We need a fixed-wing twin-boom UAV for survey and light freight, 24 a year. The buyers are integrators: they bolt on their own cameras, mapping sensors, radio relay or cargo for one customer and hand it over. So I want two belly stations, each with four M8 threads on 110 x 70 mm and 95 kg on each, 190 kg in all. Sensors must see straight down and ahead. The aircraft has a 28 V supply of 1.7 kW, and it has to stay in contact beyond radio range.

Take-off mass is 470 kg at most, cruise at least 180 km/h, and ten hours in the air with 50 kg aboard. Design for 3.8 g in flight and touchdown at 1.5 m/s on a hard runway. One dead actuator mustn't lose the aircraft, and with the generator gone it needs half an hour of power. It lives outdoors in rain and sun, with skins reaching 50 °C. Assembled, it goes through a hangar door 9.5 m wide and 1.8 m high, with 6.5 m of depth inside. Taken apart, it travels on a trailer bed of 4.5 x 2.3 m.

Price it in the middle of the market: cost matters, but not ahead of getting home. We have an ordinary light-aircraft and engineering shop with welding, machining, sheet metal, plastics, printing and paint, plus the usual subcontractors for castings, forgings, extrusions, mouldings, gears and electronics. Nobody here or nearby lays up composites, and I don't want to start.

---

**What the brief turns into**

- Flight: 470 kg x 9.81 x 3.8 = 17.5 kN of lift.
- Touchdown: ½ x 470 x 1.5² = 529 J, half to each main leg.
- Cruise at 50 m/s: dynamic pressure 1,530 Pa.
- Payload: 190 kg x 9.81 x 3.8 = 7.1 kN on two stations.

**Where the propeller and tail go**

1. *Pusher propeller.* A tractor puts a 1.2 m disc ahead of the sensors and air-data probe. Behind the pod it leaves the nose free. The booms stand 1,600 mm apart, which leaves 162 mm between blade tip and boom, and 280 mm under the disc.
2. *High tailplane.* Between the booms at their own height it would sit in the slipstream. On top of the fins its underside is at 1,544 mm, above the disc's top at 1,480 mm.
3. *Wing joint just outside the booms.* A joint at the fuselage would cut through the boom supports. At 998 mm from the centre, the fuselage with its stubs is 1.99 m wide and fits the trailer.

**Metal carries, plastic shapes**

4. *Load path.* ABS has about a thirtieth of aluminium's stiffness, so load-bearing plastic skins would be hopelessly thick. Aluminium takes the main loads; vacuum-formed skins give the shape. They also let radio through to the satellite antenna in the nose. Sixty-four rigid-foam webs tie the skins together against buckling.
5. *Fuselage.* Four 7075 angle longerons with riveted 6061 side panels join nose and engine to the spar. I estimate 6.6 kN m at the spar: over 210 mm and two longerons that is 15.7 kN on 95 mm² net, or 165 MPa.
6. *Wing root.* A tongue of two 12.7 mm 7075 leaves, 78 mm high, slides between two spar plates. About 5.65 kN of lift acts 1.44 m outside the outer pin: 8.1 kN m. At that pin's hole this gives 320 MPa, against a yield near 500. Two 20 mm pins, 325 mm apart, hold each wing; the outer one sees about 31 kN, or 49 MPa in double shear.
7. *Booms.* Stock 6061 tube, 95.25 x 1.6 mm. A tail load of 570 N each at 2.1 m gives about 125 MPa at the bolt holes.

**Wheels**

8. *Fixed main legs.* Folding legs would need the space of the rear tank. Flat 7075 springs, 25.4 mm thick and 120 mm wide at the root, have a rate of about 185 N/mm. Half the touchdown energy bends one by 53 mm at 9.9 kN. At the saddle's edge, 485 mm inboard of the wheel, the stress is 370 MPa.
9. *Folding nose leg.* Left down, it stands in the sensors' forward view. It folds aft through 95°. A two-link brace, nearly straight when down, takes the landing load; the self-locking screw jack moves it and holds its knee.

**Torque at each axis**

| Axis | Needed | Available |
|---|---|---|
| Elevator half | 1,530 Pa x 0.088 m² x 0.065 m = 8.7 N m | 20 |
| Rudder | 6.7 N m, likewise | 20 |
| Aileron segment | 6.0 N m, likewise | 20 |
| Inner flap, below 35 m/s | 750 x 0.149 x 0.095 = 10.6 N m | 20 |
| Nose steering, standing | 0.8 x 810 N x 0.02 m = 13 N m | 20 |
| Nose retraction | 5 kg at 0.3 m: about 15 N m; the air helps it aft | 60 |
| Brake, each wheel | no stopping distance is set | 100; / 0.11 m = 909 N, about 3.9 m/s² from both |

10. *Twelve like servos on the surfaces.* Flaps and ailerons are split into two segments a side, each with its own servo; each elevator half and each rudder has one too. A thirteenth steers.

**Power, fuel and cooling**

11. *Engine.* A bought 44 kW liquid-cooled flat four. At an assumed lift-to-drag ratio of 12, cruise takes 384 N x 50 m/s = 19 kW, or 26 kW at the shaft. It hangs on four captive rubber isolators.
12. *Two tanks.* The spar crosses the middle, so one tank would have to straddle it. Together they hold about 160 litres, 118 kg. Both drain into a header tank.
13. *Electrics.* A 28 V, 60 A starter-generator gives 1.68 kW. The 25.6 V, 60 Ah battery sits in the nose, where its 14.5 kg also helps balance. Four steel plates add 9 kg there.

**How the pieces are made at 24 a year**

- Skins: ABS vacuum-formed on one-sided tools, with draft at every rim; polycarbonate round the engine.
- Frames, ribs, spar plates and lugs: laser-cut flat plate; slots locate frames and keels.
- Side panels, scoop, baffle and main legs: cut flat, then bent.
- Booms, longerons and tail spars: sawn stock.
- Wheel rims, pins, strut cylinder and piston: turned; trunnion and fork: milled.
- Boom sockets and engine mount: welded in jigs.
- Cuffs, tail corners and spar feet: printed nylon, too few and too curved for moulds.
- Tanks: rotomoulded HDPE, with 10 mm of room to swell.
- Bought: engine, propeller, servos, jack, tyres, bearings, calipers, radios, battery.

**Cables and hoses**

- Main looms run low beside the keels through grommets, then behind the spar and inside the booms. Round connectors part at the wing and boom joints.
- Fuel drains through 19 mm hose to the header tank, then through a motor-driven shut-off valve and a pump. The rear tank breathes into the front one's top, and that through the filler cap.

**Assembly and service**

1. Slot keels and frames together; bond in the centre spar; bond and screw in the payload plates.
2. Add longerons, panels, firewall and nose-gear well.
3. Bond on the lower shells; fit nose strut and main legs.
4. Lay in tanks and looms; close the upper shell.
5. Bolt in the boom sockets; close the stubs.
6. Fit battery, equipment tray and boards.
7. Hang the engine in its mount on the bench, bolt it to the firewall, then fit cowls and propeller.
8. Slide in booms, lower on the tailplane, pin the wings.
9. Charge the strut, weigh, trim and rig.

The nose cover and cowls unscrew. Each surface servo has its own hatch.

**Check against the brief**

- Take-off mass 470 kg with 190 kg payload: **missed**. The empty budget is 250 kg, but I estimate about 285 kg for this metal structure. That leaves 185 kg for payload and fuel together. To meet the budget, 35 kg and whatever the nose leg's release and the second fuel pump below add must come out of the structure, with each thinned part's strength worked out again, and the balance too, which is only 20 mm ahead of the neutral point when empty; or will the buyer accept less payload?
- Stations, four M8 on 110 x 70: met. 95 kg at 3.8 g is 3.5 kN on two glued edges of 150 x 12.7 mm, or 0.9 MPa; to be load-tested. If the glue lets go, the load falls on whoever is below, so four M5 screws go through the keels into each plate's edges and can carry it alone: 0.9 kN each, about 60 MPa both in the screw and on its hole in the keel.
- View: straight down met, 45° each way for a lens at the belly in the middle of a station, with the other station empty. Ahead met from the front station, with the nose leg up and the lens over 10 mm below the belly, clear of the folded leg's tow lug. The rear station sees ahead only while the front one is empty; will the buyer keep forward-looking sensors in front? Before the front station the thin antenna rods would stand in the picture, so all six are behind the rear one. They are at most 190 mm long and at least 200 mm from its middle, which keeps them out of the view down; reception there, beside the metal legs, has to be tested, and with the transponder sending, as its rods are only 43 mm from the data radio's. The rods and the main legs show behind.
- Supply: **missed** by 20 W, 28 V x 60 A = 1.68 kW; the starter-generator must give 61 A.
- Contact beyond radio range: satellite link fitted; to be tested.
- Cruise and ten hours: to be tested. At 0.3 kg/kWh, full tanks give about 15 h, and with 50 kg aboard the total is about 453 kg.
- 3.8 g: main sections hold on paper, the tongue at 320 of about 500 MPa and the booms at 125 of about 240; load test needed.
- 1.5 m/s: main legs hold on paper in bending, at 370 of about 500 MPa. To be tested: the nose strut's 46 mm stroke, and the drag struts and their lugs as the wheels spin up, which can load them more than braking.
- One dead actuator: to be tested in flight for the surfaces, and on the runway for the steering and each brake. **Missed** for the nose leg: its single jack locks itself, so if it dies with the leg up, the aircraft lands on its nose. It needs a separate release that uncouples the jack, a spring that drives the leg down against the air, and a catch for the brace's knee that the jack opens before folding; the spring's force has to be worked out, as the jack's 60 N m must fold the leg against it too. The model that follows has none of these three parts yet, and can't be released until the nose leg, the throttle, the fuel pump and the starter-generator are put right, and the excess mass is off the structure or, if the buyer agrees, off the payload. Met for the fuel valve: one that shuts without current would stop the engine, so a motor turns this one, and it stays open when current fails. It has a fused supply of its own, so that the stop button, or a command in flight, can still shut it in a fire. **Missed** for the throttle: it has one motor, and nothing yet keeps its flap open if that dies. It must be bought with a spring that then opens the flap far enough for cruise, 26 of the 44 kW; cutting the ignition stops the engine for the landing. **Missed** for the fuel pump: there is only one, and the engine stops with it. A second must be added beside it, each with a check valve and its own fuse.
- Half an hour without generator: met, 1.54 kWh / 1.7 kW = 54 minutes.
- 50 °C skins: surfaces met, as a flap shell grows 2.1 mm into 2.7 mm. Wing skins bonded to metal are to be tested.
- Rain: drains and grommets fitted; to be tested.
- Sunlight: not shown. Bare ABS turns brittle in ultraviolet, so the skins need paint or ASA-capped sheet, and a weathering test.
- Hangar: met, 8.4 m span in 9.5, 5.5 m long in 6.5, 1.6 m high in 1.8.
- Trailer: met for each piece, the longest 3.95 m on 4.5 and the widest 1.99 m on 2.3; stacking them together on the bed is to be tested.
- Middle price: not costed; parts and labour must be priced before release.

Weak spots: the legs' bend is only six thicknesses in 7075-T6 and needs trial bends. The booms deflect about 49 mm under full tail load, so flutter needs testing. Full payload moves the balance from about x = 2,250 to 2,100 mm, and 95 kg on the front station alone with 90 kg of fuel moves it to about 2,075; the elevators must trim that and still lift the nose wheel at take-off, which has to be worked out.

design.py (build123d, millimetres) builds the pieces and their assembly, and ends with product, the parts list, where each made piece names the folder of its shop programs. Part 1 of 6:

FILE: design.py
"""Twin-boom survey and freight UAV. x runs aft from the nose, y out along the right wing, the wheels stand on z = 0."""

import math
from bisect import bisect
from collections import defaultdict
from contextlib import contextmanager
from functools import cache, partial
from itertools import pairwise

from build123d import *


# Fuselage
HULL = [  # x, half width, top, bottom
    (0, 16, 600, 576), (12, 34, 609, 567), (40, 62, 630, 553), (100, 104, 694, 534), (200, 154, 800, 517), (400, 214, 920, 504),
    (650, 254, 994, 503), (900, 279, 1033, 507), (1150, 290, 1049, 509), (1345, 294, 1050, 509), (1750, 294, 1043, 506),
    (2200, 292, 1048, 503), (2400, 288, 1058, 503), (2590, 286, 1064, 503), (2900, 278, 1068, 512), (3100, 264, 1062, 558),
    (3250, 236, 1044, 628), (3360, 186, 1012, 716), (3430, 108, 976, 784)]
FLARE = [  # the blend into the wing. x, how far it stands out, its thickness above and below the chine, where its section ends
    (1240, 0, 80, 70, 0), (1345, 12, 80, 70, 0), (1450, 60, 78, 68, 0), (1575, 155, 76, 66, 0), (1700, 270, 80, 68, 0.25), (1850, 385, 86, 72, 0.8),
    (2050, 400, 88, 74, 0.9), (2250, 400, 68, 58, 0.9), (2420, 400, 37, 32, 0.9), (2590, 400, 4.5, 4.5, 0.9), (2620, 400, 4, 4, 0.9)]
CHIN = [(2590, 388), (2680, 392), (2800, 440), (2950, 525), (3100, 620), (3430, 830)]  # x, bottom of the cooling duct
CHIN_HALF = 226
FULL_ABOVE, FULL_BELOW = 2.3, 2.7  # 2 would be an ellipse
CAP_X, SEAM_X, FIREWALL_X, COWL_END = 150, 1345, 2590, 3420
NOSE_Z, CHINE_Z, PROP_Z = 588, 735, 880
HULL_WALL, SKIN, THIN_SKIN = 2.5, 2, 1.5
LEAN = 0.05  # draft at every rim
BOND, FIT, PLAY = 0.14, 0.1, 0.3  # glue line between flat faces, and under a skin; room round what is only cradled
SEAM = 0.09  # half the glue line between two trimmed edges

# Wing, in its own frame: y runs out along the dihedral from the centre line
DIHEDRAL = 5
STUB_Y = 450  # where the fuselage's shells end
JOINT_S, TIP_S = 998, 3780.5  # transport joint and root of the tip
HINGE_X, COVE, COVE_HALF = 2405, 7, 18.5  # the skins end COVE ahead of the hinge
WING_ROOT = (1890, 2105, 2610, 60, 36)  # leading edge, spar line, trailing edge, height above and below the chord
WING_END = (2175, 2275, 2535, 32, 23)
STUB = [(440, 1560, 2588), (560, 1700, 2596), (680, 1790, 2602), (800, 1845, 2606), (900, 1873, 2608), (1000, 1890, 2610)]  # span, leading and trailing edge
TIP = [  # length along the tip, leading and trailing edge, height above and below
    (0, 2175, 2535, 32, 23), (100, 2187, 2528, 28, 20), (200, 2206, 2520, 23, 17), (300, 2245, 2518, 18, 14), (400, 2310, 2526, 13, 11),
    (460, 2368, 2535, 9, 8), (490, 2425, 2539, 5, 4.6), (500, 2470, 2539, 2.4, 2.4)]
TIP_STRAIGHT, TIP_R = 95, 450

# Booms and tail
BOOM_Y, BOOM_Z, BOOM_D, BOOM_WALL = 800, 755, 95.25, 1.6
BOOM_FROM, BOOM_TO, TAIL_END = 2480, 4940, 5132
FIN_SWEEP, FIN_HINGE_X = 9, 4872  # the hinge line, where it crosses the boom's axis
TAIL_NOSE, TAIL_CREST, TAIL_HALF, SURFACE_CHORD = 335, 205, 26, 130  # leading edge and crest ahead of the hinge
FIN_FOOT = [(780, 150, 42, 5), (805, 118, 22, 3), (820, 84, 9, 1.8), (845, 52, 2, 0.9), (885, 26, 0, 0.3), (950, 8, 0, 0), (1060, 0, 0, 0), (1520, 0, 0, 0)]  # z, fillet ahead, behind and aside
TAILPLANE_Z, CORNER_R, CUFF_FROM, CONE_FROM = 1570, 60, 4370, 4960
SOCKET_D, SOCKET_WALL, POD_FROM, SOCKET_FROM, SOCKET_TO, SLEEVE_TO = 114.3, 2.1, 2149, 2266, 2700, 2940
RING_X, RING_L, RING_HOLE = (2480, 2660, 2895), 50, 18  # rings that centre the boom in its socket and its sleeve

# Control surfaces. A linkage's own frame stands on the hinge at its rib: x aft, y toward the surface, the horn toward -z
NOSE_R, HINGE_D, BUSH_D, BUSH_L, BUSH_FLANGE = 16, 6.35, 9.525, 9.5, 0.8
FLAP_CHORDS, FLAP_DOWN = (205, 175, 145), 20  # behind the hinge, at the three flap ribs
RIB_S = (1003, 1800, 2597, 2708, 3188, 3299, 3779)  # root, two flap ribs, four aileron ribs
RUDDER_FROM, RUDDER_TO, ELEVATOR_TO = 178, 706, 688  # hinge ribs, along the hinge
SERVO_AHEAD, HORN_R, ARM_Y, BALL_Y, ARM_SLOT, PINCH_AT = 115, 50, -11, -3, (-145, -93), (8, 12)
SERVO_BOX, SERVO_BOLTS, SERVO_SHAFT, SERVO_FLATS = (60, 30, 96), (36, 20), 12, 9
TAIL_SPAR_D, TAIL_SPAR_WALL, TAIL_SPAR_AHEAD, ELBOW_D, ELBOW_WALL, ELBOW_R, ELBOW_LEG = 38.1, 1.5, 205, 34.925, 6.35, 70, 130
ELBOW_SCREWS, FIN_SPAR_TO, CORNER_SPLIT = (620, 675), 720, 150  # along the fin's hinge, and ahead of the elevator's
HORN_SCREWS, BALL_W, ROD_END_H, ROD_END_THREAD = (22, 44), 8, 27, 11
NOSE_RIB_S, TAIL_RIB_Y, FIN_RIB_Y = (1800, 2597, 3188), 344, 442
SURFACE_SPAR = (28.575, 0.9)  # the tube in each surface's nose

# Webs of rigid foam tie each pair of skins together, so closely that neither bending nor the sun's heat buckles them
FOAM_T, WING_WEB_X, TAIL_WEB_X, SURFACE_WEB_AT, SERVO_BAY = 8, (2325, 2265, 2205), (-240, -170, -98), 0.45, (-50, 135)
NOSE_WEBS = [(0, 85), (0, 145), (1, 80), (2, 65), (3, 55)]  # bay, and how far ahead of the spar

# Hatches. A cover's two screws stand on the line of the opening's length
HATCHES, HATCH_LIP, HATCH_SCREW, COVER_T = {"Servo cover": (150, 84), "Pin cover": (56, 104), "Belly cover": (90, 104), "Spine cover": (250, 84)}, (17, 6), 9, 1.5
SERVO_HATCH, HOLE_SAW = (-104, 39), 50  # its middle, in the linkage's frame
SPINE_HATCH_X, SUMP_HATCH_X, KEY_HOLE_Y = 2090, 2222, 92.5  # over the vents, under the header tank, and in line with the legs' lower bolts

# Stock sheet, plate and extruded angle
T05, T06, T15, T19, T30, T48, T64, T79, T95, T127, T190, T254 = 0.46, 0.61, 1.52, 1.9, 3.04, 4.76, 6.35, 7.94, 9.53, 12.7, 19.05, 25.4
ANGLE_LEG, THIN_ANGLE, THICK_ANGLE = 19.05, 1.59, 3.18

# Spars
TONGUE_X, TONGUE_Z, TONGUE_H, TONGUE_T, TONGUE_FROM, TONGUE_TO, WEB_FROM = 2122, 12, 78, 2 * T127, 580, 1400, 1250
CENTRE_SPAR, SPAR_T = [(0, -46, 76), (450, -46, 60), (730, -27, 51)], T127  # span, lower and upper edge
SPACER_S, SPACER_L, SPAR_PLAY = (110, 525), 100, T06 / 2 + BOND
WING_PIN_S, WING_PIN_D, PIN_HEAD, PIN_HANDLE, ACCESS_X = (620, 945), 20, (25, 14), (6, 40), 2043
KEY_S, KEY_L, CAP_WIDTHS, SPAR_ANGLE_S = (1100, 1230, 1360), 20, (70, 14), (1412, 3700)
REAR_SPAR_X, RIB_TAIL, DRAG_PIN_X, DRAG_PIN_D, STUB_RIB_S = HINGE_X - 22, 22, (1975, 2310), 12, 475
LOOM_X, LOOM_HOLE, STUB_LOOM, WING_PLUG = 2350, 16, (2168, 34), (2230, 8)

# Frames
NOSE_FRAME_X, CRADLE_X, KEEL_Y, WELL_TOP, TRAY_HALF, BATTERY_Z = (215, 450), (1638, 1930), 60, 800, 150, 540
KEEL_TOPS, HANG_Z, LAP_Z, SILL_Z, FRAME_TOP = (582, 558), 553, 535, 562, 905  # ahead of the spar the keels hang in the frames, behind it they lie under them
WELL = (596, 1226, 58)  # opening from, to, half width

# The fuselage's beam: four longerons and their side panels, bonded and riveted, tie the nose and the engine to the spar.
# At 3.8 g it carries 6.6 kN m there, which is 165 MPa in the longerons and 1.4 MPa in the glue
BOX_FROM, BOX_Y, BOX_Z = 1210, 252, (648, 870)
RIVET_D, GAUGE, RIVET_END, FLANGE_RIVET_Z, PANEL_R, CLEAT_L = 5, 11.25, 22, (699, 819), 6, 130
END_BLOCK, BLOCK_RIVETS = (15.875, 60), (35, 50)
SPAR_CLEAT, SPAR_CLEAT_BOLTS = (30, 68), ((16, -6), (16, 30))  # the cleats that are welded to the booms' ribs
ARM_CLEATS = [(654, (674, 716), 3, 10), (680, (694, 720), 0, 5)]  # on the front and the rear gear frame's arm: from, its bolts' span, height and size
BEAD_ROOM = 7  # the arms end so far short of the rib, clear of the cleats' welds

# Steel plates in the nose trim the empty aircraft to 20 ahead of its neutral point, x = 2270; fuel and payload all move it further forward
TRIM_PLATES, TRIM_SIZE, TRIM_BOLTS = 4, (110, 548, 690), (92, 580)  # half width, bottom, top

# Fuel. The tanks lie on rubber, with room all round for their moulding's scatter and their swelling
FRONT_TANK, REAR_TANK = (1358, 2083, 223, 590, 1005, 60, 160), (2161, 2564.5, 223, 722, 1005, 30, 160)  # from, to, half width, bottom, top, corners below and above
TANK_WALL, TANK_GAP, TANK_END_R, CUSHION_LIP, TANK_PAD = 4, 10, 12, (6, 3), (80, 40)
FILLER_X, SENDER_X, FILLER_D, NECK_D = 1850, 2005, 50, 44
FLOOR_PORT_X, VENT_PORT_X, FEED_BORE, VENT_BORE, ELBOW_OFF, ELBOW_TAIL = (2045, 2276), (2056, 2188), 19, 10, 15, 26
HEADER_Z, VALVE_Z, FEED_Y, PORT_Z = 611, 680, -40, 640
TRAY_T, BATTERY_TRAY_T, PAYLOAD_SOCKET_X = T48, T64, 1865
STATION_X, STATION_BOLTS, PLATE_SCREW_X = (1740, 2012), (110, 70), (-55, 55)
RAIL_W, FRONT_RAIL, COWL_RAIL_TO, RIM_SCREW, RIM_HOLE = 12, (135, 1195), 3270, T190 / 2, 6  # the holes let a cover grow under its flanged screws
COVER_SCREW_X, COWL_SCREW_X = (290, 580, 870, 1160), (2700, 2960, 3220)
PORT_D = 18  # holes that take a grommet
DUCT, GEAR_DUCT, DUCT_D = (122, 542), (96, 556), 30  # the cables' way through the frames, as y and z

# Main gear
AXLE_X, TRACK = 2390, 1400
MAIN_WHEEL = {"tyre": (220, 65), "bead": (100, 48), "web": 20, "bearing": (20, 47, 14), "bolts": (6, 72), "windows": (16, 72), "valve": (8, 28)}
LEG_Y, LEG_KNEE_Z, LEG_FOOT_Z, LEG_LENGTH, LEG_SPLAY, LEG_R, LEG_WIDTHS, LEG_FULL = 598, 215, 70, 665, 45, 152.4, (120, 84), 470
CLAMP_AT, CLAMP_BOLTS, LUG_AT, LUG_X, LUG_W, STRUT_D, STRUT_WALL = 195, 124, 465, 1906, 44, 25.4, 1.6  # up the leg from its knee
LEG_T, SADDLE_T, DISC_T = T254, T190, T79
SADDLE, SADDLE_TAB, SADDLE_BOLTS, LEG_BOLTS, GEAR_GAP = (542, 668), 70, (553, 657), ((-26, 565), (26, 565), (-26, 645), (26, 645)), 128
LUG_BOLTS = (506, 524)
AXLE_BOLTS, AXLE_FLANGE, AXLE_BODY, DISC_D, CARRIER_L, CALIPER_BOLTS = 36, (68, 8), 32, 120, 29, ((62, -16), (62, 16))

# Nose gear, in the strut's frame: z runs up the strut, x aft
STRUT_AT, RAKE, STRUT_LENGTH, RETRACT, STEER = (645, 0, 560), 5, 487, 95, 25
NOSE_WHEEL = {"tyre": (150, 45), "bead": (70, 32), "web": 14, "bearing": (12, 32, 10), "bolts": (5, 52), "windows": (9, 52), "valve": (6, 20)}
NOSE_HUB, HUB_FLANGE = (38, 54), (42, 4)
TRUNNION_W, TRUNNION_Z, PIVOT, BRACE_LUG, PIVOT_D, LINK_PIN_D = 50.8, (-140, 22), (-34, 0), (39, -116), 16, 10
CYLINDER_D, CYLINDER_BORE, CYLINDER_FOOT, BORE_TOP, PISTON_D, PISTON_HEAD, GLAND_L = 35, 25, -264, -50, 20, 16, 40
GAS_BORE, ORIFICE_Z, ORIFICE_D, CHARGE_Z, STRUT_BAND = 22, -158, 4.2, -149, (44, 14)
FORK_TOP, FORK_CROWN, FORK_GAP, FORK_LEG, FORK_T, SPIGOT_D = -328, 24, 58, 9, 30, 18
TOW_Z, COLLAR_Z, TORQUE_X, TORQUE_L = -163, -256, -36, 48
BRACE_ANCHOR, JACK_ANCHOR, KNEE_RISE, CRANK = (941, 633), (1211, 733), 5, (55, 145)  # x and z in the aircraft; the crank's length and angle

# Engine
CRANK_Z, MOUNT_X, BUFFER_AT, BUFFER_L, BUFFER_SEAT, ENGINE_FLANGE, MOUNT_TUBE, MOUNT_T = 810, 2753, 108, 22, 20, 24, (15.875, 1.2), T79
FOOT_LOBE, MOUNT_STRUTS = (25, 13), [(1, 1, (20, 921)), (1, -1, (118, 828)), (0, 1, (118, 792)), (0, -1, (20, 692))]  # lower or upper foot, its lobe, and y and z on the ring
FLANGE_X, HUB_L, PROP_D, PROP_PITCH, PROP_BOLTS, SPINNER = 3440, 55, 1200, 1700, 75, (150, 88)
THROTTLE_AT, THROTTLE_H, AIR_FILTER = (2880, 0, 962), 66, (140, 24)
RADIATOR, RADIATOR_BOLTS, FAN, ROOF_Z, BAFFLE_R = (2664, 2704, 178, 425, 600), (190, 560), (80, 520, 150, 32), 608, 5  # the two fans: y, z, diameter, depth
SILENCER, SHIELD_SCREW_X, SHIELD_GAP = (2965, 655, 58, 290), (2880, 3050), 12  # x and z of its middle, radius, length
SCOOP_HALF, SCOOP_R, SCOOP_X, SCOOP_PITCH = 216, 105, (2468, 2530), 1.4
SCOOP_SCREWS = [(x, y) for x in (2482, 2571) for y in (226, -226)]

# Equipment. Length, width, height, and where each stands
UNITS = {"Battery": (195, 170, 255), "Inertial unit": (70, 60, 45), "Data radio": (130, 80, 40), "Transponder": (110, 60, 34), "Engine controller": (100, 90, 36),
         "Starter controller": (100, 90, 44), "Fuel pump": (130, 44, 52), "Fuel valve": (60, 36, 50), "Header tank": (150, 110, 90), "Expansion tank": (90, 110, 70),
         "Master cylinder": (140, 40, 48), "Main fuse": (40, 24, 22), "Air manifold": (36, 24, 20)}
ON_TRAY = [("Inertial unit", 772, 0), ("Data radio", 1120, -85), ("Transponder", 1120, 90), ("Engine controller", 765, 100), ("Starter controller", 765, -100),
           ("Master cylinder", 600, 120), ("Master cylinder", 600, -120), ("Main fuse", 488, -72), ("Air manifold", 880, 0)]
PUMP_Z, EXPANSION_Z, MASTER_SWITCH, SWITCH_HOLE = 690, 965, (1190, 590), 22.5  # on the firewall; x and z in the wheel well
BOARDS = {"Flight computer": (90, 70), "Power board": (110, 150)}
ON_POSTS, POST_L = [("Flight computer", 880, 70), ("Flight computer", 880, -70), ("Power board", 990, 0)], 12
RAILS = {-1: [("right computer", 2), ("probe", 3), ("steering", 5), ("satellite link", 7.5), ("left computer", 2), ("left boom", 7.5), ("left wing", 15), ("fuel valve", 2)],
         1: [("right wing", 15), ("right boom", 7.5), ("payload", 10), ("jack", 10), ("radios", 5), ("brakes", 7.5), ("engine", 15)]}  # the power board's fore and aft row, with fuses
RAIL_X, RAIL_Y, RAIL_PITCH = 36, 56, 14
POWER_SOCKETS = {name: (way * RAIL_X, RAIL_Y - k * RAIL_PITCH) for way, rails in RAILS.items() for k, (name, _) in enumerate(rails)}
POWER_SOCKETS |= {"battery": (-17, -62), "generator": (-17, -46), "stop": (15, -66), "engine": (43, -52)}
COMPUTER_SOCKETS = {"power": (35, 0), "inertial unit": (-36, -10), "modem": (-36, 10), "air": (-20, 20)}
SATCOM_X, SATCOM_D = 610, 170

# Fittings on the skin: x, y
PUCKS, BLADE_X, PROBE_TIP = (575, 672), 1670, -368
BELLY_RODS = [(2212, 85, "Short whip"), (2255, 85, "Loaded whip"), (2298, 85, "Side whip"),  # behind the stations, out of the sensors' view
              (2212, -85, "Short whip"), (2255, -85, "Long whip"), (2298, -85, "Side whip")]
WHIPS = {"Long whip": (190, 0, 0), "Short whip": (135, 0, 0), "Loaded whip": (190, 40, 0), "Side whip": (190, 0, 20)}  # length, diameter of its coil and of its knob
STOP_SWITCH, TAILPIPE, VENTS = (1290, -236), (3340, -135), [(3010, 232), (3046, 228), (3030, 243)]
TIP_LAMP, TAIL_LAMP, TAIL_LAMP_SIZE, HOSE_HOLE = (310, 2396), (60, 738), (96, 26, 14), (2478, 258)
COWL_DRAIN, WING_PORT_D, SIGHT_PORT_X = (2750, 115), 25, 2076
LEG_CUFF = [(462, 132, 38, 8), (486, 135, 47, 14), (520, 150, 84, 30)]  # up the leg from its knee, length, width, corner


# ---------------------------------------------------------------- flowing surfaces
def sin(degrees):
    return math.sin(math.radians(degrees))


def cos(degrees):
    return math.cos(math.radians(degrees))


def tan(degrees):
    return math.tan(math.radians(degrees))


def steps(first, last, count):
    return [first + (last - first) * k / (count - 1) for k in range(count)]


def row(table, at):
    """The table's values at a station, on curves that pass through its rows and never overshoot them."""
    k = min(max(bisect([r[0] for r in table], at) - 1, 0), len(table) - 2)
    span = table[k + 1][0] - table[k][0]
    t, out = (at - table[k][0]) / span, []
    for i in range(1, len(table[0])):
        before, rate, after = ((table[j + 1][i] - table[j][i]) / (table[j + 1][0] - table[j][0]) for j in (max(k - 1, 0), k, min(k + 1, len(table) - 2)))
        p, q = (2 * r * rate / (r + rate) if r * rate > 0 else 0 for r in (before, after))
        out.append((1 + 2 * t) * (1 - t) ** 2 * table[k][i] + t * (1 - t) ** 2 * span * p + t * t * (3 - 2 * t) * table[k + 1][i] + t * t * (t - 1) * span * q)
    return out


def solve(f, low, high):
    """Where f changes its sign between low and high."""
    rising = f(high) > 0
    for _ in range(36):
        middle = (low + high) / 2
        low, high = (low, middle) if (f(middle) > 0) == rising else (middle, high)
    return low


def spread(fine, count, bend):
    """So many points of a fine line, closer together where it bends."""
    ways = [math.atan2(b[1] - a[1], b[0] - a[0]) for a, b in pairwise(fine)]
    run = [0]
    for k, (a, b) in enumerate(pairwise(fine)):
        run.append(run[-1] + math.dist(a, b) + bend * abs(ways[min(k + 1, len(ways) - 1)] - ways[max(k - 1, 0)]) / 2)
    spots = [(min(bisect(run, s), len(run) - 1) - 1, s) for s in steps(0, run[-1], count)]
    return [tuple(a + (b - a) * (s - run[k]) / (run[k + 1] - run[k]) for a, b in zip(fine[k], fine[k + 1])) for k, s in spots]


def inset(section, at, wall, thick=0.0):
    """A half section moved inward until the wall, square to the surface, is that thick, and clears a plate of that thickness."""
    points, before, after, out = section(at), section(at - 0.5), section(at + 0.5), []
    for k, (u, v) in enumerate(points):
        a, b = points[max(k - 1, 0)], points[min(k + 1, len(points) - 1)]
        nu, nv = (b[1] - a[1]) / math.dist(a, b), (a[0] - b[0]) / math.dist(a, b)
        slope = (after[k][0] - before[k][0]) * nu + (after[k][1] - before[k][1]) * nv
        depth = wall * math.hypot(1, slope) + abs(slope) * thick / 2
        out.append((u + nu * depth, v + nv * depth))
    return out


def curve(points):
    return Edge.make_spline([Vector(p) for p in points], parameters=list(range(len(points))))


def lines(*points):
    return [Edge.make_line(a, b) for a, b in pairwise(points)]


def skin(section, place, stations, wall):
    """A thin shell lofted through half sections. It runs a little past its parting, and is trimmed there."""
    rings = []
    for at in stations:
        outer, inner = ([place(at, *p) for p in inset(section, at, depth)] for depth in (0, wall))
        rings.append(Wire([curve(outer), *lines(outer[-1], inner[-1]), curve(inner[::-1]), *lines(inner[0], outer[0])]))
    return Solid.make_loft(rings, ruled=len(stations) == 2)


def plug(section, place, stations, wall=0.0, skirt=12):
    """The solid within that shell's outside, or within its inside if the wall is given, with a skirt past the parting."""
    rings = []
    for at in stations:
        points = inset(section, at, wall)
        edge = [place(at, *p) for p in points]
        rings.append(Wire([curve(edge), *lines(edge[-1], place(at, points[-1][0] + LEAN * skirt, -skirt), place(at, points[0][0] - LEAN * skirt, -skirt), edge[0])]))
    return Solid.make_loft(rings, ruled=len(stations) == 2)


def plan(points, rounded=0.0):
    face = Face(Wire.make_polygon([Vector(*p) for p in points]))
    return face.fillet_2d(rounded, face.vertices()) if rounded else face


def oblong(x, y, rounded=0.0):
    return plan([(x[0], y[0]), (x[1], y[0]), (x[1], y[1]), (x[0], y[1])], rounded)


def disc(d, x=0.0, y=0.0):
    return Face(Wire.make_circle(d / 2, Plane((x, y, 0))))


def strap(a, d_a, b, d_b):
    """Two circles and what lies between them."""
    a, b = Vector(*a), Vector(*b)
    way, lean = (b - a).normalized(), math.degrees(math.acos((d_a - d_b) / 2 / (b - a).length))
    left, right = way.rotate(Axis.Z, lean), way.rotate(Axis.Z, -lean)
    p, q, r, s = a + left * d_a / 2, a + right * d_a / 2, b + right * d_b / 2, b + left * d_b / 2
    return Face(Wire([Edge.make_three_point_arc(p, a - way * d_a / 2, q), *lines(q, r), Edge.make_three_point_arc(r, b + way * d_b / 2, s), *lines(s, p)]))


def square(half_x, half_y=None):
    return [(i * half_x, k * (half_y or half_x)) for i in (1, -1) for k in (1, -1)]


def upright(face, along=(0, 0, 1), reach=2500):
    """All that lies over and under an outline."""
    return Solid.extrude(face.moved(Location(Vector(along) * -reach)), Vector(along) * 2 * reach)


def slab(x, y, z):
    return Solid.make_box(x[1] - x[0], y[1] - y[0], z[1] - z[0], Plane((x[0], y[0], z[0])))


def height_at(points, u):
    """How high a half section stands at u."""
    k = min(max(bisect([p[0] for p in points], u), 2), len(points) - 1)

    def between(t):
        first = min(max(k - 2, 0), len(points) - 4)
        weights = [math.prod((t - first - j) / (i - j) for j in range(4) if j != i) for i in range(4)]
        return [sum(w * p[axis] for w, p in zip(weights, points[first:first + 4])) for axis in (0, 1)]

    return between(solve(lambda t: between(t)[0] - u, k - 1, k))[1]


ALL = (-9000, 9000)
UP, DOWN = 1, -1
RIGHT, LEFT = 1, -1


# ---------------------------------------------------------------- fuselage lines
def chine(x):
    """Height of the widest line, where the shells part."""
    if x < SEAM_X:
        return NOSE_Z + (CHINE_Z - NOSE_Z) * x / SEAM_X
    return CHINE_Z + (PROP_Z - CHINE_Z) * max(x - FIREWALL_X, 0) / (COWL_END - FIREWALL_X)


def parting(x, zone):
    """That line, carried straight on past the ends of the zone from one x to another."""
    return chine(zone[0]) + (chine(zone[1]) - chine(zone[0])) * (x - zone[0]) / (zone[1] - zone[0])


FRONT, CENTRE, COWL = (0, SEAM_X), (SEAM_X, FIREWALL_X), (FIREWALL_X, COWL_END)


@cache
def hull_lines(zone, half, x):
    """Half width as a function of the distance from the chine, and the distances between which it holds."""
    width, top, bottom = row(HULL, x)
    high, full = (top - parting(x, zone), FULL_ABOVE) if half == UP else (parting(x, zone) - bottom, FULL_BELOW)
    out, above, below, end = row(FLARE, x) if zone != COWL and x > FLARE[0][0] else (0, 1, 1, 0)
    thick = above if half == UP else below
    chin = parting(x, zone) - row(CHIN, x)[0] if zone == COWL and half == DOWN else 0

    def wide(z):
        body = (width - LEAN * z + out / (1 + abs(z / thick) ** 2.5)) * max(1 - abs(z / high) ** full, 0) ** (1 / full)
        duct = min(CHIN_HALF, 0.8 * width) * max(1 - abs(z / chin) ** 7, 0) ** (1 / 4) * (1 - LEAN * z / chin) if chin else 0
        return (body ** 20 + duct ** 20) ** (1 / 20)

    return wide, end * thick - 4 * (1 - end / FLARE[-1][4]), max(high, chin)


@cache
def hull_section(zone, half, x):
    wide, low, high = hull_lines(zone, half, x)
    fine = [(-wide(z), z) for z in (low + (high - low) * (1 - cos(a)) / 2 for a in steps(0, 180, 400)[:-1])] + [(0, high)]
    left = spread(fine, 24 if zone != FRONT else 15, 0.35 * high)
    return left + [(-u, v) for u, v in left[-2::-1]]


def hull(zone, half):
    """Section, place and stations of one half of a zone."""
    stations = {FRONT: [CAP_X - 10 + (SEAM_X + 20 - CAP_X) * t ** 1.4 for t in steps(0.04, 1, 36)], CENTRE: steps(SEAM_X - 6, FIREWALL_X + 6, 30),
                COWL: [COWL_END + 6 - (COWL_END + 12 - FIREWALL_X) * t ** 1.3 for t in steps(1, 0, 24)]}[zone]
    if zone == FRONT:
        stations = [CAP_X - 10, *stations]
    return partial(hull_section, zone, half), lambda x, u, v: Vector(x, u, parting(x, zone) + half * v), stations


def chine_plane(zone, half=UP, gap=0.0):
    a, b = (Vector(x, 0, chine(x) + half * gap) for x in zone)
    return Plane(a, x_dir=b - a, z_dir=(b - a).cross(Vector(0, half, 0)))


def hull_point(x, y, half, depth=0.0):
    """A point of the skin, or so deep under it, and the way out there."""
    zone = FRONT if x < SEAM_X else CENTRE if x <= FIREWALL_X else COWL

    def on_skin(x, y):
        wide, low, high = hull_lines(zone, half, x)
        return Vector(x, y, parting(x, zone) + half * (solve(lambda z: wide(z) - abs(y), low, high) if abs(y) > 1e-6 else high))

    out = (on_skin(x + 1, y) - on_skin(x - 1, y)).cross(on_skin(x, y + 0.5) - on_skin(x, y - 0.5)).normalized() * half
    return on_skin(x, y) - out * depth, out


# ---------------------------------------------------------------- aerofoils
WING_Z = CHINE_Z - STUB_Y * tan(DIHEDRAL)
STUB_S = STUB_Y / cos(DIHEDRAL)
COVE_X = HINGE_X - COVE


def foil_height(x, nose, crest, cove, tail, high, edge=1.0, cove_half=COVE_HALF):
    """Round nose up to the crest, a gentle fall to the cove, and straight on to the trailing edge."""
    if x <= crest:
        t = 1 - (x - nose) / (crest - nose)
        return high * solve(lambda v: math.sqrt(max(1 - v * v, 0)) * (1 - 2 * LEAN * v * high / (crest - nose) * (1 - v)) - t, 0, 1) if t < 1 else 0
    if x <= cove:
        return high - (high - cove_half) * ((x - crest) / (cove - crest)) ** 1.7
    return cove_half + (edge - cove_half) * (x - cove) / (tail - cove)


def foil(nose, crest, end, height):
    """Points of a half aerofoil from just past the parting at the nose to x = end."""
    front = [nose + (crest - nose) * (1 - cos(a)) for a in steps(0, 90, 14)]
    points = [(x, height(x)) for x in front + steps(crest, end, 16)[1:]]
    return [(nose - LEAN * 2 * points[1][1], -points[1][1]), *points]


def wing_row(s):
    return [a + (b - a) * (s - JOINT_S) / (TIP_S - JOINT_S) for a, b in zip(WING_ROOT, WING_END)]


@cache
def wing_section(half, s):
    """The outer wing is ruled between its root and its end."""
    ends = [foil(nose, crest, COVE_X + 5, partial(foil_height, nose=nose, crest=crest, cove=COVE_X + 5, tail=tail, high=above if half == UP else below, cove_half=COVE_HALF - 0.5))
            for nose, crest, tail, above, below in (WING_ROOT, WING_END)]
    t = (s - JOINT_S) / (TIP_S - JOINT_S)
    return [(a[0] + (b[0] - a[0]) * t, a[1] + (b[1] - a[1]) * t) for a, b in zip(*ends)]


def wing(half, count=2):
    return partial(wing_section, half), lambda s, u, v: Vector(u, s, half * v), steps(JOINT_S - 10, TIP_S + 10, count)


def root_height(half, x):
    """The blend's thickness where the stub meets it."""
    wide, low, high = hull_lines(CENTRE, half, x)
    return solve(lambda z: wide(z) - STUB_Y + half * z * tan(DIHEDRAL), max(low, 0), high) / cos(DIHEDRAL) if wide(max(low, 0)) > STUB_Y else 0


ROOT_NOSE = solve(lambda x: hull_lines(CENTRE, UP, x)[0](0) - STUB_Y, SEAM_X, 1700)


@cache
def stub_section(half, s):
    """The wing's root aerofoil, stretched to the stub's plan, into which the blend fades."""
    nose, tail = row(STUB, s)
    nose += (ROOT_NOSE - row(STUB, STUB_S)[0]) * (JOINT_S - s) / (JOINT_S - STUB_S)
    crest, high = WING_ROOT[1], WING_ROOT[3 if half == UP else 4]
    fade = max((JOINT_S - s) / (JOINT_S - STUB_S), 0) ** (5 if half == UP else 3.5)

    def height(x):
        there = crest - (crest - x) * (crest - ROOT_NOSE) / (crest - nose) if x < crest else crest + (x - crest) * (row(STUB, STUB_S)[1] - crest) / (tail - crest)
        plain = foil_height(x, nose, crest, COVE_X, tail, high)
        return plain + (root_height(half, there) - plain) * fade * min((tail - x) / 40, 1) if x > nose else 0

    return foil(nose, crest, tail, height)


def stub(half):
    return partial(stub_section, half), lambda s, u, v: Vector(u, s, half * v), [STUB_S - 6 + (JOINT_S + 12 - STUB_S) * t ** 1.3 for t in steps(0, 1, 12)]


def tip_place(half, s, u, v):
    turn = math.degrees(max(s - TIP_STRAIGHT, 0) / TIP_R)
    return Vector(u, TIP_S + min(s, TIP_STRAIGHT) + (TIP_R - half * v) * sin(turn), TIP_R - (TIP_R - half * v) * cos(turn))


@cache
def tip_section(half, s):
    nose, tail, above, below = row(TIP, s)
    share, high = (tail - nose) / (WING_END[2] - WING_END[0]), above if half == UP else below
    crest, cove, edge = nose + (WING_END[1] - WING_END[0]) * share, nose + (COVE_X - WING_END[0]) * share, 1.2
    cove_half = edge + (high - edge) * (COVE_HALF - edge) / (WING_END[3 if half == UP else 4] - edge)
    return foil(nose, crest, tail, partial(foil_height, nose=nose, crest=crest, cove=cove, tail=tail, high=high, edge=edge, cove_half=cove_half))


def tip(half):
    return partial(tip_section, half), partial(tip_place, half), [TIP[-1][0] - (TIP[-1][0] + 6) * t ** 1.5 for t in steps(1, 0, 22)]


def tail_foil(hinge, ahead=0.0, behind=0.0, aside=0.0, end=None):
    nose, crest, tail = hinge - TAIL_NOSE - ahead, hinge - TAIL_CREST, hinge + SURFACE_CHORD + behind
    return foil(nose, crest, end or tail, partial(foil_height, nose=nose, crest=crest, cove=hinge - COVE, tail=tail, high=TAIL_HALF + aside))


def fin_hinge(z):
    return FIN_HINGE_X + (z - BOOM_Z) * tan(FIN_SWEEP)


FIN_TOP, TAILPLANE_END, TAIL_HINGE_X = TAILPLANE_Z - CORNER_R, BOOM_Y - CORNER_R, fin_hinge(TAILPLANE_Z)


@cache
def fin_section(z):
    return tail_foil(fin_hinge(z), *row(FIN_FOOT, z))


def fin(half):
    """One side of a fin, about the boom's own centre plane."""
    return fin_section, lambda z, u, v: Vector(u, half * v, z), [FIN_FOOT[0][0] + (FIN_TOP + 6 - FIN_FOOT[0][0]) * t ** 1.8 for t in steps(0, 1, 22)]


def tailplane(half, count=2):
    return lambda y: tail_foil(TAIL_HINGE_X), lambda y, u, v: Vector(u, y, TAILPLANE_Z + half * v), steps(-TAILPLANE_END - 10, TAILPLANE_END + 10, count)


class Frame:
    """Axes in which parts are placed. They may be left-handed: a part that is its own mirror image then serves both sides."""

    def __init__(self, origin=(0, 0, 0), x=(1, 0, 0), y=(0, 1, 0), z=(0, 0, 1)):
        self.origin, self.x, self.y, self.z = map(Vector, (origin, x, y, z))

    def way(self, x, y, z):
        return self.x * x + self.y * y + self.z * z

    def point(self, x=0, y=0, z=0):
        return self.origin + self.way(x, y, z)

    def within(self, origin=(0, 0, 0), x=(1, 0, 0), y=(0, 1, 0), z=(0, 0, 1)):
        return Frame(self.point(*origin), self.way(*x), self.way(*y), self.way(*z))

    def pitched(self, angle, origin=(0, 0, 0)):
        """Turned about y, so that x dips toward -z."""
        return self.within(origin, x=(cos(angle), 0, -sin(angle)), z=(sin(angle), 0, cos(angle)))

    def axial(self, at=(0, 0, 0), z=(0, 0, 1), x=None):
        """Place of a part that is symmetric about its own XZ plane."""
        x = x or ((1, 0, 0) if abs(tuple(z)[0]) < 0.9 else (0, 1, 0))
        z, x = self.way(*z).normalized(), self.way(*x)
        return Plane(self.point(*at), x_dir=x - z * x.dot(z), z_dir=z).location

    def flat(self, at=(0, 0, 0), x=(1, 0, 0), y=(0, 0, 1)):
        """Place of a plate that is drawn about its own XY plane."""
        return Plane(self.point(*at), x_dir=self.way(*x), z_dir=self.way(*x).cross(self.way(*y))).location


AIRCRAFT = Frame()


def side_frame(side):
    return Frame(y=(0, side, 0))


def wing_frame(side):
    return side_frame(side).within((0, 0, WING_Z), y=(0, cos(DIHEDRAL), sin(DIHEDRAL)), z=(0, -sin(DIHEDRAL), cos(DIHEDRAL)))


def fin_frame(side):
    """On the rudder's hinge: y up along it, z outboard."""
    return side_frame(side).within((FIN_HINGE_X, BOOM_Y, BOOM_Z), (cos(FIN_SWEEP), 0, -sin(FIN_SWEEP)), (sin(FIN_SWEEP), 0, cos(FIN_SWEEP)), (0, 1, 0))


def leg_frame(side):
    """At a main leg's knee: y up along the leg, z out of its upper face."""
    return side_frame(side).within((AXLE_X, LEG_Y, LEG_KNEE_Z), y=(0, -sin(LEG_SPLAY), cos(LEG_SPLAY)), z=(0, cos(LEG_SPLAY), sin(LEG_SPLAY)))


def handed(part, side):
    return part if side == RIGHT else part.mirror(Plane.XZ)


# ---------------------------------------------------------------- holes
PITCH = {3: 0.5, 4: 0.7, 5: 0.8, 6: 1, 8: 1.25, 10: 1.5, 12: 1.75, 16: 2, 20: 1.5, 22: 1.5, 30: 2}
CLEAR = {3: 3.4, 4: 4.5, 5: 5.5, 6: 6.6, 8: 9, 10: 11}
FITTED = {5: 5.1, 8: 8.2, 10: 10.2}  # for bolts and rivets in shear


def hole(at, along, d, depth, kind="drill"):
    """A hole from a point of a face. Kinds: drill, ream, tap (all through) and blind (tapped)."""
    return {"at": Vector(at), "along": Vector(along).normalized(), "d": d, "depth": depth, "kind": kind}


def through_skin(point, out, d):
    return hole(point + out * (2 + d / 8), -out, d, HULL_WALL + 4 + d / 4)


class Hatch:
    """An opening in a skin, and where its cover lies. spot(u, v) gives a point of the skin and the way out there."""

    def __init__(self, cover, spot, pull=(0, 0, 1), sawn=False):
        (length, width), (point, self.out), pull = HATCHES[cover], spot(0, 0), Vector(pull)
        self.cover, self.along, self.across = cover, *((spot(*step)[0] - point).normalized() for step in ((0.1, 0), (0, 0.1)))
        rim = [spot(u, v)[0] for u in steps(-length / 2 - HATCH_LIP[0], length / 2 + HATCH_LIP[0], 5) for v in steps(-width / 2 - HATCH_LIP[1], width / 2 + HATCH_LIP[1], 5)]
        self.at = point + self.out * (FIT + max((p - point).dot(self.out) for p in rim))
        self.screws = [spot(way * (length / 2 + HATCH_SCREW), 0) for way in (1, -1)]
        self.holes = [through_skin(*screw, CLEAR[4]) for screw in self.screws]
        corners = [spot(i * length / 2, k * width / 2)[0] for i, k in ((1, 1), (-1, 1), (-1, -1), (1, -1))]
        self.opening = plan([p - pull * p.dot(pull) for p in corners], 8)
        if sawn:  # a skin that is too long for the router is opened with a hole saw
            centres = [spot(u, way * (width - HOLE_SAW) / 2)[0] for u in steps((HOLE_SAW - length) / 2, (length - HOLE_SAW) / 2, round(length / 36)) for way in (1, -1)]
            self.opening = (Sketch() + [disc(HOLE_SAW, p.X, p.Y) for p in centres]).face()
            self.saw_cuts = [hole(p - pull * 12, pull, HOLE_SAW, 24) for p in centres]


def bore(holes):
    """Takes the holes out of the part that is being built."""
    for h in holes:
        start, d = Plane(h["at"] - h["along"], z_dir=h["along"]), h["d"]
        add(Solid.make_cylinder(d / 2, h["depth"] + 1, start), mode=Mode.SUBTRACT)
        if h["kind"] == "blind":
            add(Solid.make_cylinder((d - PITCH[d]) / 2, h["depth"] + 1 + 2 * PITCH[d], start), mode=Mode.SUBTRACT)


# ---------------------------------------------------------------- fuselage shells
def rim_screws(zone, half):
    """Where each screw of a cover meets the skin, and the way out there."""
    normal, screws = chine_plane(zone).z_dir, []
    for side in (RIGHT, LEFT):
        for x in COVER_SCREW_X if zone == FRONT else COWL_SCREW_X:
            a, point, b = (Vector(at, side * hull_lines(zone, UP, at)[0](0), parting(at, zone)) for at in (x - 1, x, x + 1))
            start, out = point + normal * half * RIM_SCREW, normal.cross(b - a).normalized() * side
            proud = solve(lambda t: (lambda p: abs(p.Y) - hull_lines(zone, half, p.X)[0](abs(p.Z - parting(p.X, zone))))(start + out * t), -3, 1)
            screws.append((start + out * proud, out))
    return screws


def station_bolts():
    return [(x + i * STATION_BOLTS[0] / 2, k * STATION_BOLTS[1] / 2) for x in STATION_X for i in (-1, 1) for k in (-1, 1)]


KEY_HOLES, KEY_HOLE_D = [(AXLE_X + x, side * KEY_HOLE_Y) for x, _ in LEG_BOLTS[:2] for side in (RIGHT, LEFT)], 32
PIPE_AT, PIPE_OUT, PIPE_D, PIPE_PROUD, PIPE_COLLAR = hull_point(*TAILPIPE, DOWN)[0], Vector(cos(41), 0, -sin(41)), 32, 45, (76.2, 0.9, 20)


def hull_holes(zone, half):
    spots = {(FRONT, UP): [(x, 0, 12) for x in PUCKS],
             (FRONT, DOWN): [(*STOP_SWITCH, SWITCH_HOLE)],
             (CENTRE, UP): [(BLADE_X, 0, 12), (FILLER_X, 0, FILLER_D)],
             (CENTRE, DOWN): [*[(x, y, 10) for x, y, _ in BELLY_RODS], *[(x, y, 12) for x, y in station_bolts()],
                              *[(HOSE_HOLE[0], side * HOSE_HOLE[1], PORT_D) for side in (RIGHT, LEFT)], *[(x, y, KEY_HOLE_D) for x, y in KEY_HOLES], (PAYLOAD_SOCKET_X, 0, 20.5),
                              *[(x, y, CLEAR[4]) for x, y in SCOOP_SCREWS]],
             (COWL, UP): [],
             (COWL, DOWN): [(*COWL_DRAIN, 10), *[(x, side * y, 20) for x, y in VENTS for side in (RIGHT, LEFT)]]}[zone, half]
    holes = [through_skin(*hull_point(x, y, half), d) for x, y, d in spots]
    if zone == CENTRE:
        return holes + [h for hatch in (BELLY_HATCHES if half == DOWN else [SPINE_HATCH]) for h in hatch.holes]
    pipe = [hole(PIPE_AT + PIPE_OUT * 24, -PIPE_OUT, PIPE_COLLAR[0] + 0.3, 60)] if (zone, half) == (COWL, DOWN) else []
    return holes + pipe + [through_skin(*screw, RIM_HOLE) for screw in rim_screws(zone, half) if (zone, half) != (FRONT, DOWN)]


def leg_window(x, width, faces, side):
    """The opening in the belly, seen from below, for a plate that lies along the leg between two faces."""
    leg = leg_frame(RIGHT)
    ys = [leg.point(0, solve(lambda s: hull_point(at, leg.point(0, s, face).Y, DOWN)[0].Z + rise - leg.point(0, s, face).Z, 470, 600), face).Y
          for at in (x - width / 2, x + width / 2) for face in faces for rise in (0, 2 * HULL_WALL)]
    return oblong((x - width / 2 - 4, x + width / 2 + 4), (side * (min(ys) - 2), side * (max(ys) + 2)), 6.5)


LUG_FACES = (-LEG_T / 2 - T95, -LEG_T / 2)
BELLY_HATCHES = [Hatch("Belly cover", lambda u, v: hull_point(x + u, v, DOWN)) for x in (SUMP_HATCH_X, AXLE_X)]  # for the drain, the hoses, the valve and the legs' bolts
SPINE_HATCH = Hatch("Spine cover", lambda u, v: hull_point(SPINE_HATCH_X + u, v, UP), (0, 0, -1), sawn=True)


def hull_windows(zone, half):
    if (zone, half) == (FRONT, DOWN):
        return [oblong(WELL[:2], (-WELL[2], WELL[2]), 14)]
    if (zone, half) == (CENTRE, DOWN):
        plates = ((AXLE_X, LEG_WIDTHS[0], (-LEG_T / 2, LEG_T / 2)), (LUG_X, LUG_W, LUG_FACES))
        return [*[hatch.opening for hatch in BELLY_HATCHES], *[leg_window(*plate, side) for plate in plates for side in (RIGHT, LEFT)]]
    return [SPINE_HATCH.opening] if zone == CENTRE else []


def root_line(half):
    """Where a centre shell ends, seen from above: its edge leans with the wing's dihedral."""
    xs = [ROOT_NOSE + (FIREWALL_X + 1 - ROOT_NOSE) * t * t for t in steps(0, 1, 16)]
    rise = [root_height(half, min(x, FIREWALL_X)) for x in xs]
    return [(ROOT_NOSE - 30, STUB_Y - 0.4), *[(x, STUB_Y - 0.4 - (z if half == UP else min(2 * HULL_WALL - z, 0)) * sin(DIHEDRAL)) for x, z in zip(xs, rise)]]


LAND = 4.5  # height of the trimmed land along a sloping rim


def land_line(zone, half):
    """Where the flange is cut off, in the rim's own plane."""
    rim, first = chine_plane(zone, half, SEAM), max(zone[0], CAP_X)
    runs = [rim.to_local_coords(Vector(x, 0, parting(x, zone))).X for x in steps(first - 4, zone[1] + 4, 60)]
    return curve([(u, min(hull_lines(zone, half, p.X)[0](h) for h in (0, LAND) for p in [rim.from_local_coords((u, 0, h))]) - 0.35, 0) for u in runs])


def make_shell(zone, half):
    with BuildPart() as shell:
        add(skin(*hull(zone, half), HULL_WALL))
        split(bisect_by=chine_plane(zone, half, SEAM), keep=Keep.TOP)
        add(slab((max(zone[0], CAP_X) + SEAM, zone[1] - SEAM), ALL, ALL), mode=Mode.INTERSECT)
        if zone == CENTRE:
            edge = [(SEAM_X - 20, STUB_Y - 0.4), *root_line(half)]
            add(upright(plan(edge + [(x, -y) for x, y in edge[::-1]])), mode=Mode.INTERSECT)
        else:
            edge = land_line(zone, half)
            scrap = Face(Wire([edge, *lines(edge @ 1, ((edge @ 1).X, 400), ((edge @ 0).X, 400), edge @ 0)]))
            for face in (scrap, scrap.mirror(Plane.XZ)):
                add(upright(face, reach=LAND).moved(chine_plane(zone, half, SEAM).location), mode=Mode.SUBTRACT)
        for window in hull_windows(zone, half):
            add(upright(window), mode=Mode.SUBTRACT)
        bore(hull_holes(zone, half))
    return shell.part


def make_front_shell():
    return make_shell(FRONT, DOWN)


def make_nose_cover():
    return make_shell(FRONT, UP)


def make_belly_shell():
    return make_shell(CENTRE, DOWN)


def make_back_shell():
    return make_shell(CENTRE, UP)


def make_upper_cowl():
    return make_shell(COWL, UP)


def make_lower_cowl():
    return make_shell(COWL, DOWN)


CAP_TIP, CAP_WALL, PROBE_HOLE = 6, 2.3, 12


def cap_form(wall, first, last):
    rings = []
    for x in (first + (last - first) * t ** 1.3 for t in steps(0, 1, 20)):
        upper, lower = ([Vector(x, u, chine(x) + half * v) for u, v in inset(partial(hull_section, FRONT, half), x, wall)[2:-2]] for half in (UP, DOWN))
        right = inset(lambda at: [(hull_lines(FRONT, UP, at)[0](0), chine(at) + z) for z in (1, 0, -1)], x, wall)[1][0]
        rings.append(Wire([curve([Vector(x, -right, chine(x)), *upper, Vector(x, right, chine(x))]), curve([Vector(x, right, chine(x)), *lower[::-1], Vector(x, -right, chine(x))])]))
    return Solid.make_loft(rings)


def cap_holes():
    return [hole((CAP_TIP, 0, NOSE_Z), (1, 0, 0), PROBE_HOLE, 2 * HULL_WALL)]


def make_nose_cap():
    with BuildPart() as cap:
        add(cap_form(0, CAP_TIP, CAP_X + 3))
        add(cap_form(CAP_WALL, CAP_TIP + CAP_WALL, CAP_X + 6), mode=Mode.SUBTRACT)
        add(slab((0, CAP_X - SEAM), ALL, ALL), mode=Mode.INTERSECT)
        bore(cap_holes())
    return cap.part


# ---------------------------------------------------------------- wing skins
SOCKET_S = BOOM_Y * cos(DIHEDRAL) + (BOOM_Z - WING_Z) * sin(DIHEDRAL)
SOCKET_Z = (BOOM_Z - WING_Z) * cos(DIHEDRAL) - BOOM_Y * sin(DIHEDRAL)
LINKAGES = [(RIB_S[1], -1), (RIB_S[2], -1), (RIB_S[4], -1), (RIB_S[5], 1)]  # rib, and the side of it on which the surface lies


def skin_point(section, half, x, s):
    """A point of a wing's or tailplane's skin, and the way out there."""
    def on(x, s):
        return Vector(x, s, half * height_at(section(s), x))

    return on(x, s), (on(x + 1, s) - on(x - 1, s)).cross(on(x, s + 1) - on(x, s - 1)).normalized() * half


def pod_radius(x):
    return SOCKET_D / 2 * math.sqrt(max(1 - (max(SOCKET_FROM - x, 0) / (SOCKET_FROM - POD_FROM)) ** 2, 0))


def socket_notch(half):
    """The notch for the boom's socket, from the trailing edge forward and back again."""
    def half_width(x, s):
        off = half * (half * height_at(inset(partial(stub_section, half), s, SKIN), x) - SOCKET_Z)
        return (pod_radius(x + 1) + 1) ** 2 - max(off, 0) ** 2

    first = solve(lambda x: half_width(x, SOCKET_S), POD_FROM - 5, 2400)
    xs = [first + 10 + (WING_ROOT[2] - 30 - first) * t * t for t in steps(0, 1, 18)]
    sides = [[(x, SOCKET_S + way * math.sqrt(max(half_width(x, SOCKET_S + way * 30), 144))) for x in xs] for way in (-1, 1)]
    nose = [(xs[0] - 12 * sin(a), SOCKET_S - (sides[1][0][1] - SOCKET_S) * cos(a)) for a in steps(0, 180, 9)[1:-1]]
    return [(WING_ROOT[2] + 30, sides[0][-1][1]), *sides[0][::-1], *nose, *sides[1], (WING_ROOT[2] + 30, sides[1][-1][1])]


PIN_HATCHES = [Hatch("Pin cover", lambda u, v: skin_point(partial(stub_section, DOWN), DOWN, ACCESS_X + v, s + u)) for s in WING_PIN_S]
SPAR_FACES = [TONGUE_X + way * (TONGUE_T / 2 + SPAR_PLAY + SPAR_T) for way in (-1, 1)]
BOSS_X = SPAR_FACES[0] - BOND - T127 / 2


def stub_holes():
    """A drain, and the covers' screws."""
    return [through_skin(*skin_point(partial(stub_section, DOWN), DOWN, LOOM_X, JOINT_S - 30), WING_PORT_D), *[h for hatch in PIN_HATCHES for h in hatch.holes]]


@cache
def stub_skin(half):
    with BuildPart() as panel:
        add(skin(*stub(half), SKIN))
        add(slab(ALL, (STUB_S + BOND, JOINT_S - 0.5), sorted((half * SEAM, half * 500))), mode=Mode.INTERSECT)
        add(upright(plan(socket_notch(half))), mode=Mode.SUBTRACT)
        if half == DOWN:
            for hatch in PIN_HATCHES:
                add(upright(hatch.opening), mode=Mode.SUBTRACT)
            bore(stub_holes())
    return panel.part


def make_stub_skin(half, side):
    return handed(stub_skin(half), side)


WING_HATCHES = [Hatch("Servo cover", lambda u, v: skin_point(partial(wing_section, DOWN), DOWN, HINGE_X + SERVO_HATCH[0] + v, s + way * (T30 / 2 + SERVO_HATCH[1] + u)), sawn=True) for s, way in LINKAGES]


@cache
def wing_skin(half):
    with BuildPart() as panel:
        add(skin(*wing(half, 29), SKIN))
        add(slab((0, COVE_X), (JOINT_S, TIP_S + BOND - 2 * SEAM), sorted((half * SEAM, half * 500))), mode=Mode.INTERSECT)
        for hatch in WING_HATCHES if half == DOWN else []:
            add(upright(hatch.opening), mode=Mode.SUBTRACT)
            bore(hatch.holes)
    return panel.part


def make_wing_skin(half, side):
    return handed(wing_skin(half), side)


def tip_side(half, gap=BOND / 2):
    """All that lies on one side of the tip's curved parting."""
    a, b, c, d = (tip_place(half, s, 2100, gap) for s in (-30, TIP_STRAIGHT, 300, TIP[-1][0] + 40))
    far = -120 if half == DOWN else d.Z + 60
    outline = Wire([*lines(a, b), Edge.make_three_point_arc(b, c, d), *lines(d, Vector(d.X, d.Y, far), Vector(a.X, a.Y, far), a)])
    return Solid.extrude(Face(outline), (520, 0, 0))

def tip_spot(s, x):
    """A point of the tip's lower skin, and the way out there."""
    def on(s, x):
        return tip_place(DOWN, s, x, height_at(tip_section(DOWN, s), x))

    return on(s, x), (on(s + 1, x) - on(s - 1, x)).cross(on(s, x + 1) - on(s, x - 1)).normalized()


def tip_holes(half):
    return [through_skin(*tip_spot(*TIP_LAMP), 10)] if half == DOWN else []


def tip_edges():
    """Where the upper skin's flange is cut off, seen from above: the leading and the trailing edge."""
    stations = [-5 + (TIP[-1][0] + 5) * sin(a) for a in steps(0, 90, 30)]
    noses = [solve(lambda x: height_at(tip_section(UP, s), x) - THIN_SKIN, row(TIP, s)[0], row(TIP, s)[0] + 20) + 0.4 for s in stations]
    return [curve([(*tuple(tip_place(UP, s, x, THIN_SKIN))[:2], 0) for s, x in zip(stations, xs)]) for xs in (noses, [row(TIP, s)[1] - 1 for s in stations])]


@cache
def tip_skin(half):
    with BuildPart() as panel:
        add(skin(*tip(half), THIN_SKIN))
        add(tip_side(half), mode=Mode.INTERSECT)
        add(slab(ALL, (TIP_S + BOND, tip_place(UP, TIP[-1][0] - 4, 0, 0).Y), ALL), mode=Mode.INTERSECT)
        if half == UP:
            nose, tail = tip_edges()
            add(upright(Face(Wire([nose, tail, *lines(nose @ 0, tail @ 0), *lines(nose @ 1, tail @ 1)]))), mode=Mode.INTERSECT)
        bore(tip_holes(half))
    return panel.part


def make_tip_skin(half, side):
    return handed(tip_skin(half), side)


# ---------------------------------------------------------------- tail skins
CUFF_RISE = 0.35  # the glue runs thicker at the top, where the sheet rounds the crease
CUFF_R, CUFF_Z = BOOM_D / 2 + BOND + SKIN + CUFF_RISE, BOOM_Z + CUFF_RISE


def cuff(wall, start):
    """The sleeve round the boom's end with its tail cone, or the room in it."""
    r, end = CUFF_R - wall, TAIL_END - wall
    cone = [Vector(CONE_FROM + (end - CONE_FROM) * sin(a), 0, CUFF_Z + r * cos(a) ** 0.8) for a in steps(0, 80, 9)] + [Vector(end, 0, CUFF_Z)]
    outline = Wire([Edge.make_spline(cone, [(1, 0, 0), (0, 0, -1)]), *lines(cone[-1], (start, 0, CUFF_Z), (start, 0, CUFF_Z + r), cone[0])])
    axis = Axis((0, 0, CUFF_Z), (1, 0, 0))
    return Solid.revolve(Face(outline).rotate(axis, 180), 360, axis)


def rudder_notch():
    """The rudder's cut-out, as x and z."""
    corners = [(200, RUDDER_FROM), (-COVE, RUDDER_FROM), (-COVE, RUDDER_TO - T30 / 2), (200, RUDDER_TO - T30 / 2)]
    return plan([fin_frame(RIGHT).point(x, y, -BOOM_Y) for x, y in corners], 1.6)


def fin_spot(x, y):
    """A point of the right fin's inner face, about its own centre plane, and the way out there."""
    at = fin_frame(RIGHT).point(x, y)
    point, out = skin_point(fin_section, UP, at.X, at.Z)
    return Vector(point.X, -point.Z, point.Y), Vector(out.X, -out.Z, out.Y)


FIN_HATCH = Hatch("Servo cover", lambda u, v: fin_spot(SERVO_HATCH[0] + v, RUDDER_FROM + T30 / 2 + SERVO_HATCH[1] + u), (0, 1, 0))
FIN_SPAR_X = -TAIL_SPAR_AHEAD * cos(FIN_SWEEP)


def fin_holes(inner):
    """Drawn for the side that faces -y."""
    if not inner:
        return [through_skin(*fin_spot(*TAIL_LAMP), 10)]
    return [*FIN_HATCH.holes, *[through_skin(*fin_spot(FIN_SPAR_X, y), 12) for y in ELBOW_SCREWS]]


def fin_room(wall):
    return plug(*fin(UP)[:2], [z + (z - 1000) / 100 for z in fin(UP)[2]], wall, 20)


@cache
def fin_half():
    with BuildPart() as panel:
        add(plug(*fin(UP)))
        add(cuff(0, CUFF_FROM - 10))
        add(fin_room(SKIN), mode=Mode.SUBTRACT)
        add(cuff(SKIN, CUFF_FROM - 20), mode=Mode.SUBTRACT)
        add(fin_room(SKIN - 0.45) & cuff(SKIN - 0.45, CUFF_FROM - 20), mode=Mode.SUBTRACT)  # the sheet rounds the crease between them
        add(slab((CUFF_FROM, 9000), (SEAM, 100), (0, FIN_TOP)), mode=Mode.INTERSECT)
        add(upright(rudder_notch(), (0, 1, 0)), mode=Mode.SUBTRACT)
    return panel.part


def make_fin_skin(inner, side):
    with BuildPart() as panel:
        add(handed(fin_half(), LEFT))
        if inner:
            add(upright(FIN_HATCH.opening, (0, 1, 0)), mode=Mode.SUBTRACT)
        bore(fin_holes(inner))
    return handed(panel.part, side if inner else -side)


def tail_spot(side, u, v):
    point, out = skin_point(tailplane(DOWN)[0], DOWN, TAIL_HINGE_X + SERVO_HATCH[0] + v, side * (ELEVATOR_TO - T30 / 2 - SERVO_HATCH[1] - u))
    return point + Vector(0, 0, TAILPLANE_Z), out


TAIL_HATCHES = [Hatch("Servo cover", partial(tail_spot, side), sawn=True) for side in (RIGHT, LEFT)]


def make_tailplane_skin(half):
    with BuildPart() as panel:
        add(skin(*tailplane(half, 11), SKIN))
        add(slab((0, TAIL_HINGE_X - COVE), (-TAILPLANE_END, TAILPLANE_END), sorted((TAILPLANE_Z + half * SEAM, TAILPLANE_Z + half * 100))), mode=Mode.INTERSECT)
        for hatch in TAIL_HATCHES if half == DOWN else []:
            add(upright(hatch.opening), mode=Mode.SUBTRACT)
            bore(hatch.holes)
    return panel.part


# ---------------------------------------------------------------- control surfaces
SURFACES = {"Inner flap": (RIB_S[1] - RIB_S[0], FLAP_CHORDS[1], FLAP_CHORDS[0]), "Outer flap": (RIB_S[2] - RIB_S[1], FLAP_CHORDS[2], FLAP_CHORDS[1]),
            "Aileron": (RIB_S[4] - RIB_S[3], SURFACE_CHORD, SURFACE_CHORD), "Rudder": (RUDDER_TO - RUDDER_FROM, SURFACE_CHORD, SURFACE_CHORD),
            "Elevator": (ELEVATOR_TO, SURFACE_CHORD, SURFACE_CHORD)}  # from rib to rib, chord at the horn and at the far end
END_PLAY, GROWTH = 1, 2.5  # at each end; and more at the far one, for the shell grows by 2 in the sun
HORN_FACE = END_PLAY + T48  # where the shell begins


def surface_length(kind):
    return SURFACES[kind][0] - T30 - HORN_FACE - END_PLAY - GROWTH


def wedge(chord, wall=0.0, blunt=1.0):
    """Half of a surface's section, a round nose and a straight flank, less a wall; it ends where it is blunt thick."""
    slope = solve(lambda a: chord * sin(a) + cos(a) - NOSE_R, 0, 45)
    r = NOSE_R - wall
    return [(-r, 0), (-r * cos(45), r * sin(45)), (r * sin(slope), r * cos(slope)), ((r - blunt * cos(slope)) / sin(slope), blunt)]


def surface_form(kind, wall, past):
    """Half of a surface, or the room in it, about its middle; the horn is at -y."""
    length, (_, near, far), rings = surface_length(kind), SURFACES[kind], []
    for y in (-length / 2 - past, length / 2 + past):
        a, b, c, d = (Vector(u, y, v) for u, v in wedge(near + (far - near) * (y / length + 0.5), wall, 0.05 if wall else 1))
        rings.append(Wire([Edge.make_three_point_arc(a, b, c), *lines(c, d, d + Vector(0.2, 0, -4 - wall), a + Vector(-0.2, 0, -4 - wall), a)]))
    return Solid.make_loft(rings, ruled=True)


@cache
def make_surface_shell(kind, side=RIGHT):
    with BuildPart() as shell:
        add(surface_form(kind, 0, -FIT))
        add(surface_form(kind, THIN_SKIN, 5), mode=Mode.SUBTRACT)
        split(bisect_by=Plane.XY.offset(SEAM), keep=Keep.TOP)
    return handed(shell.part, side)
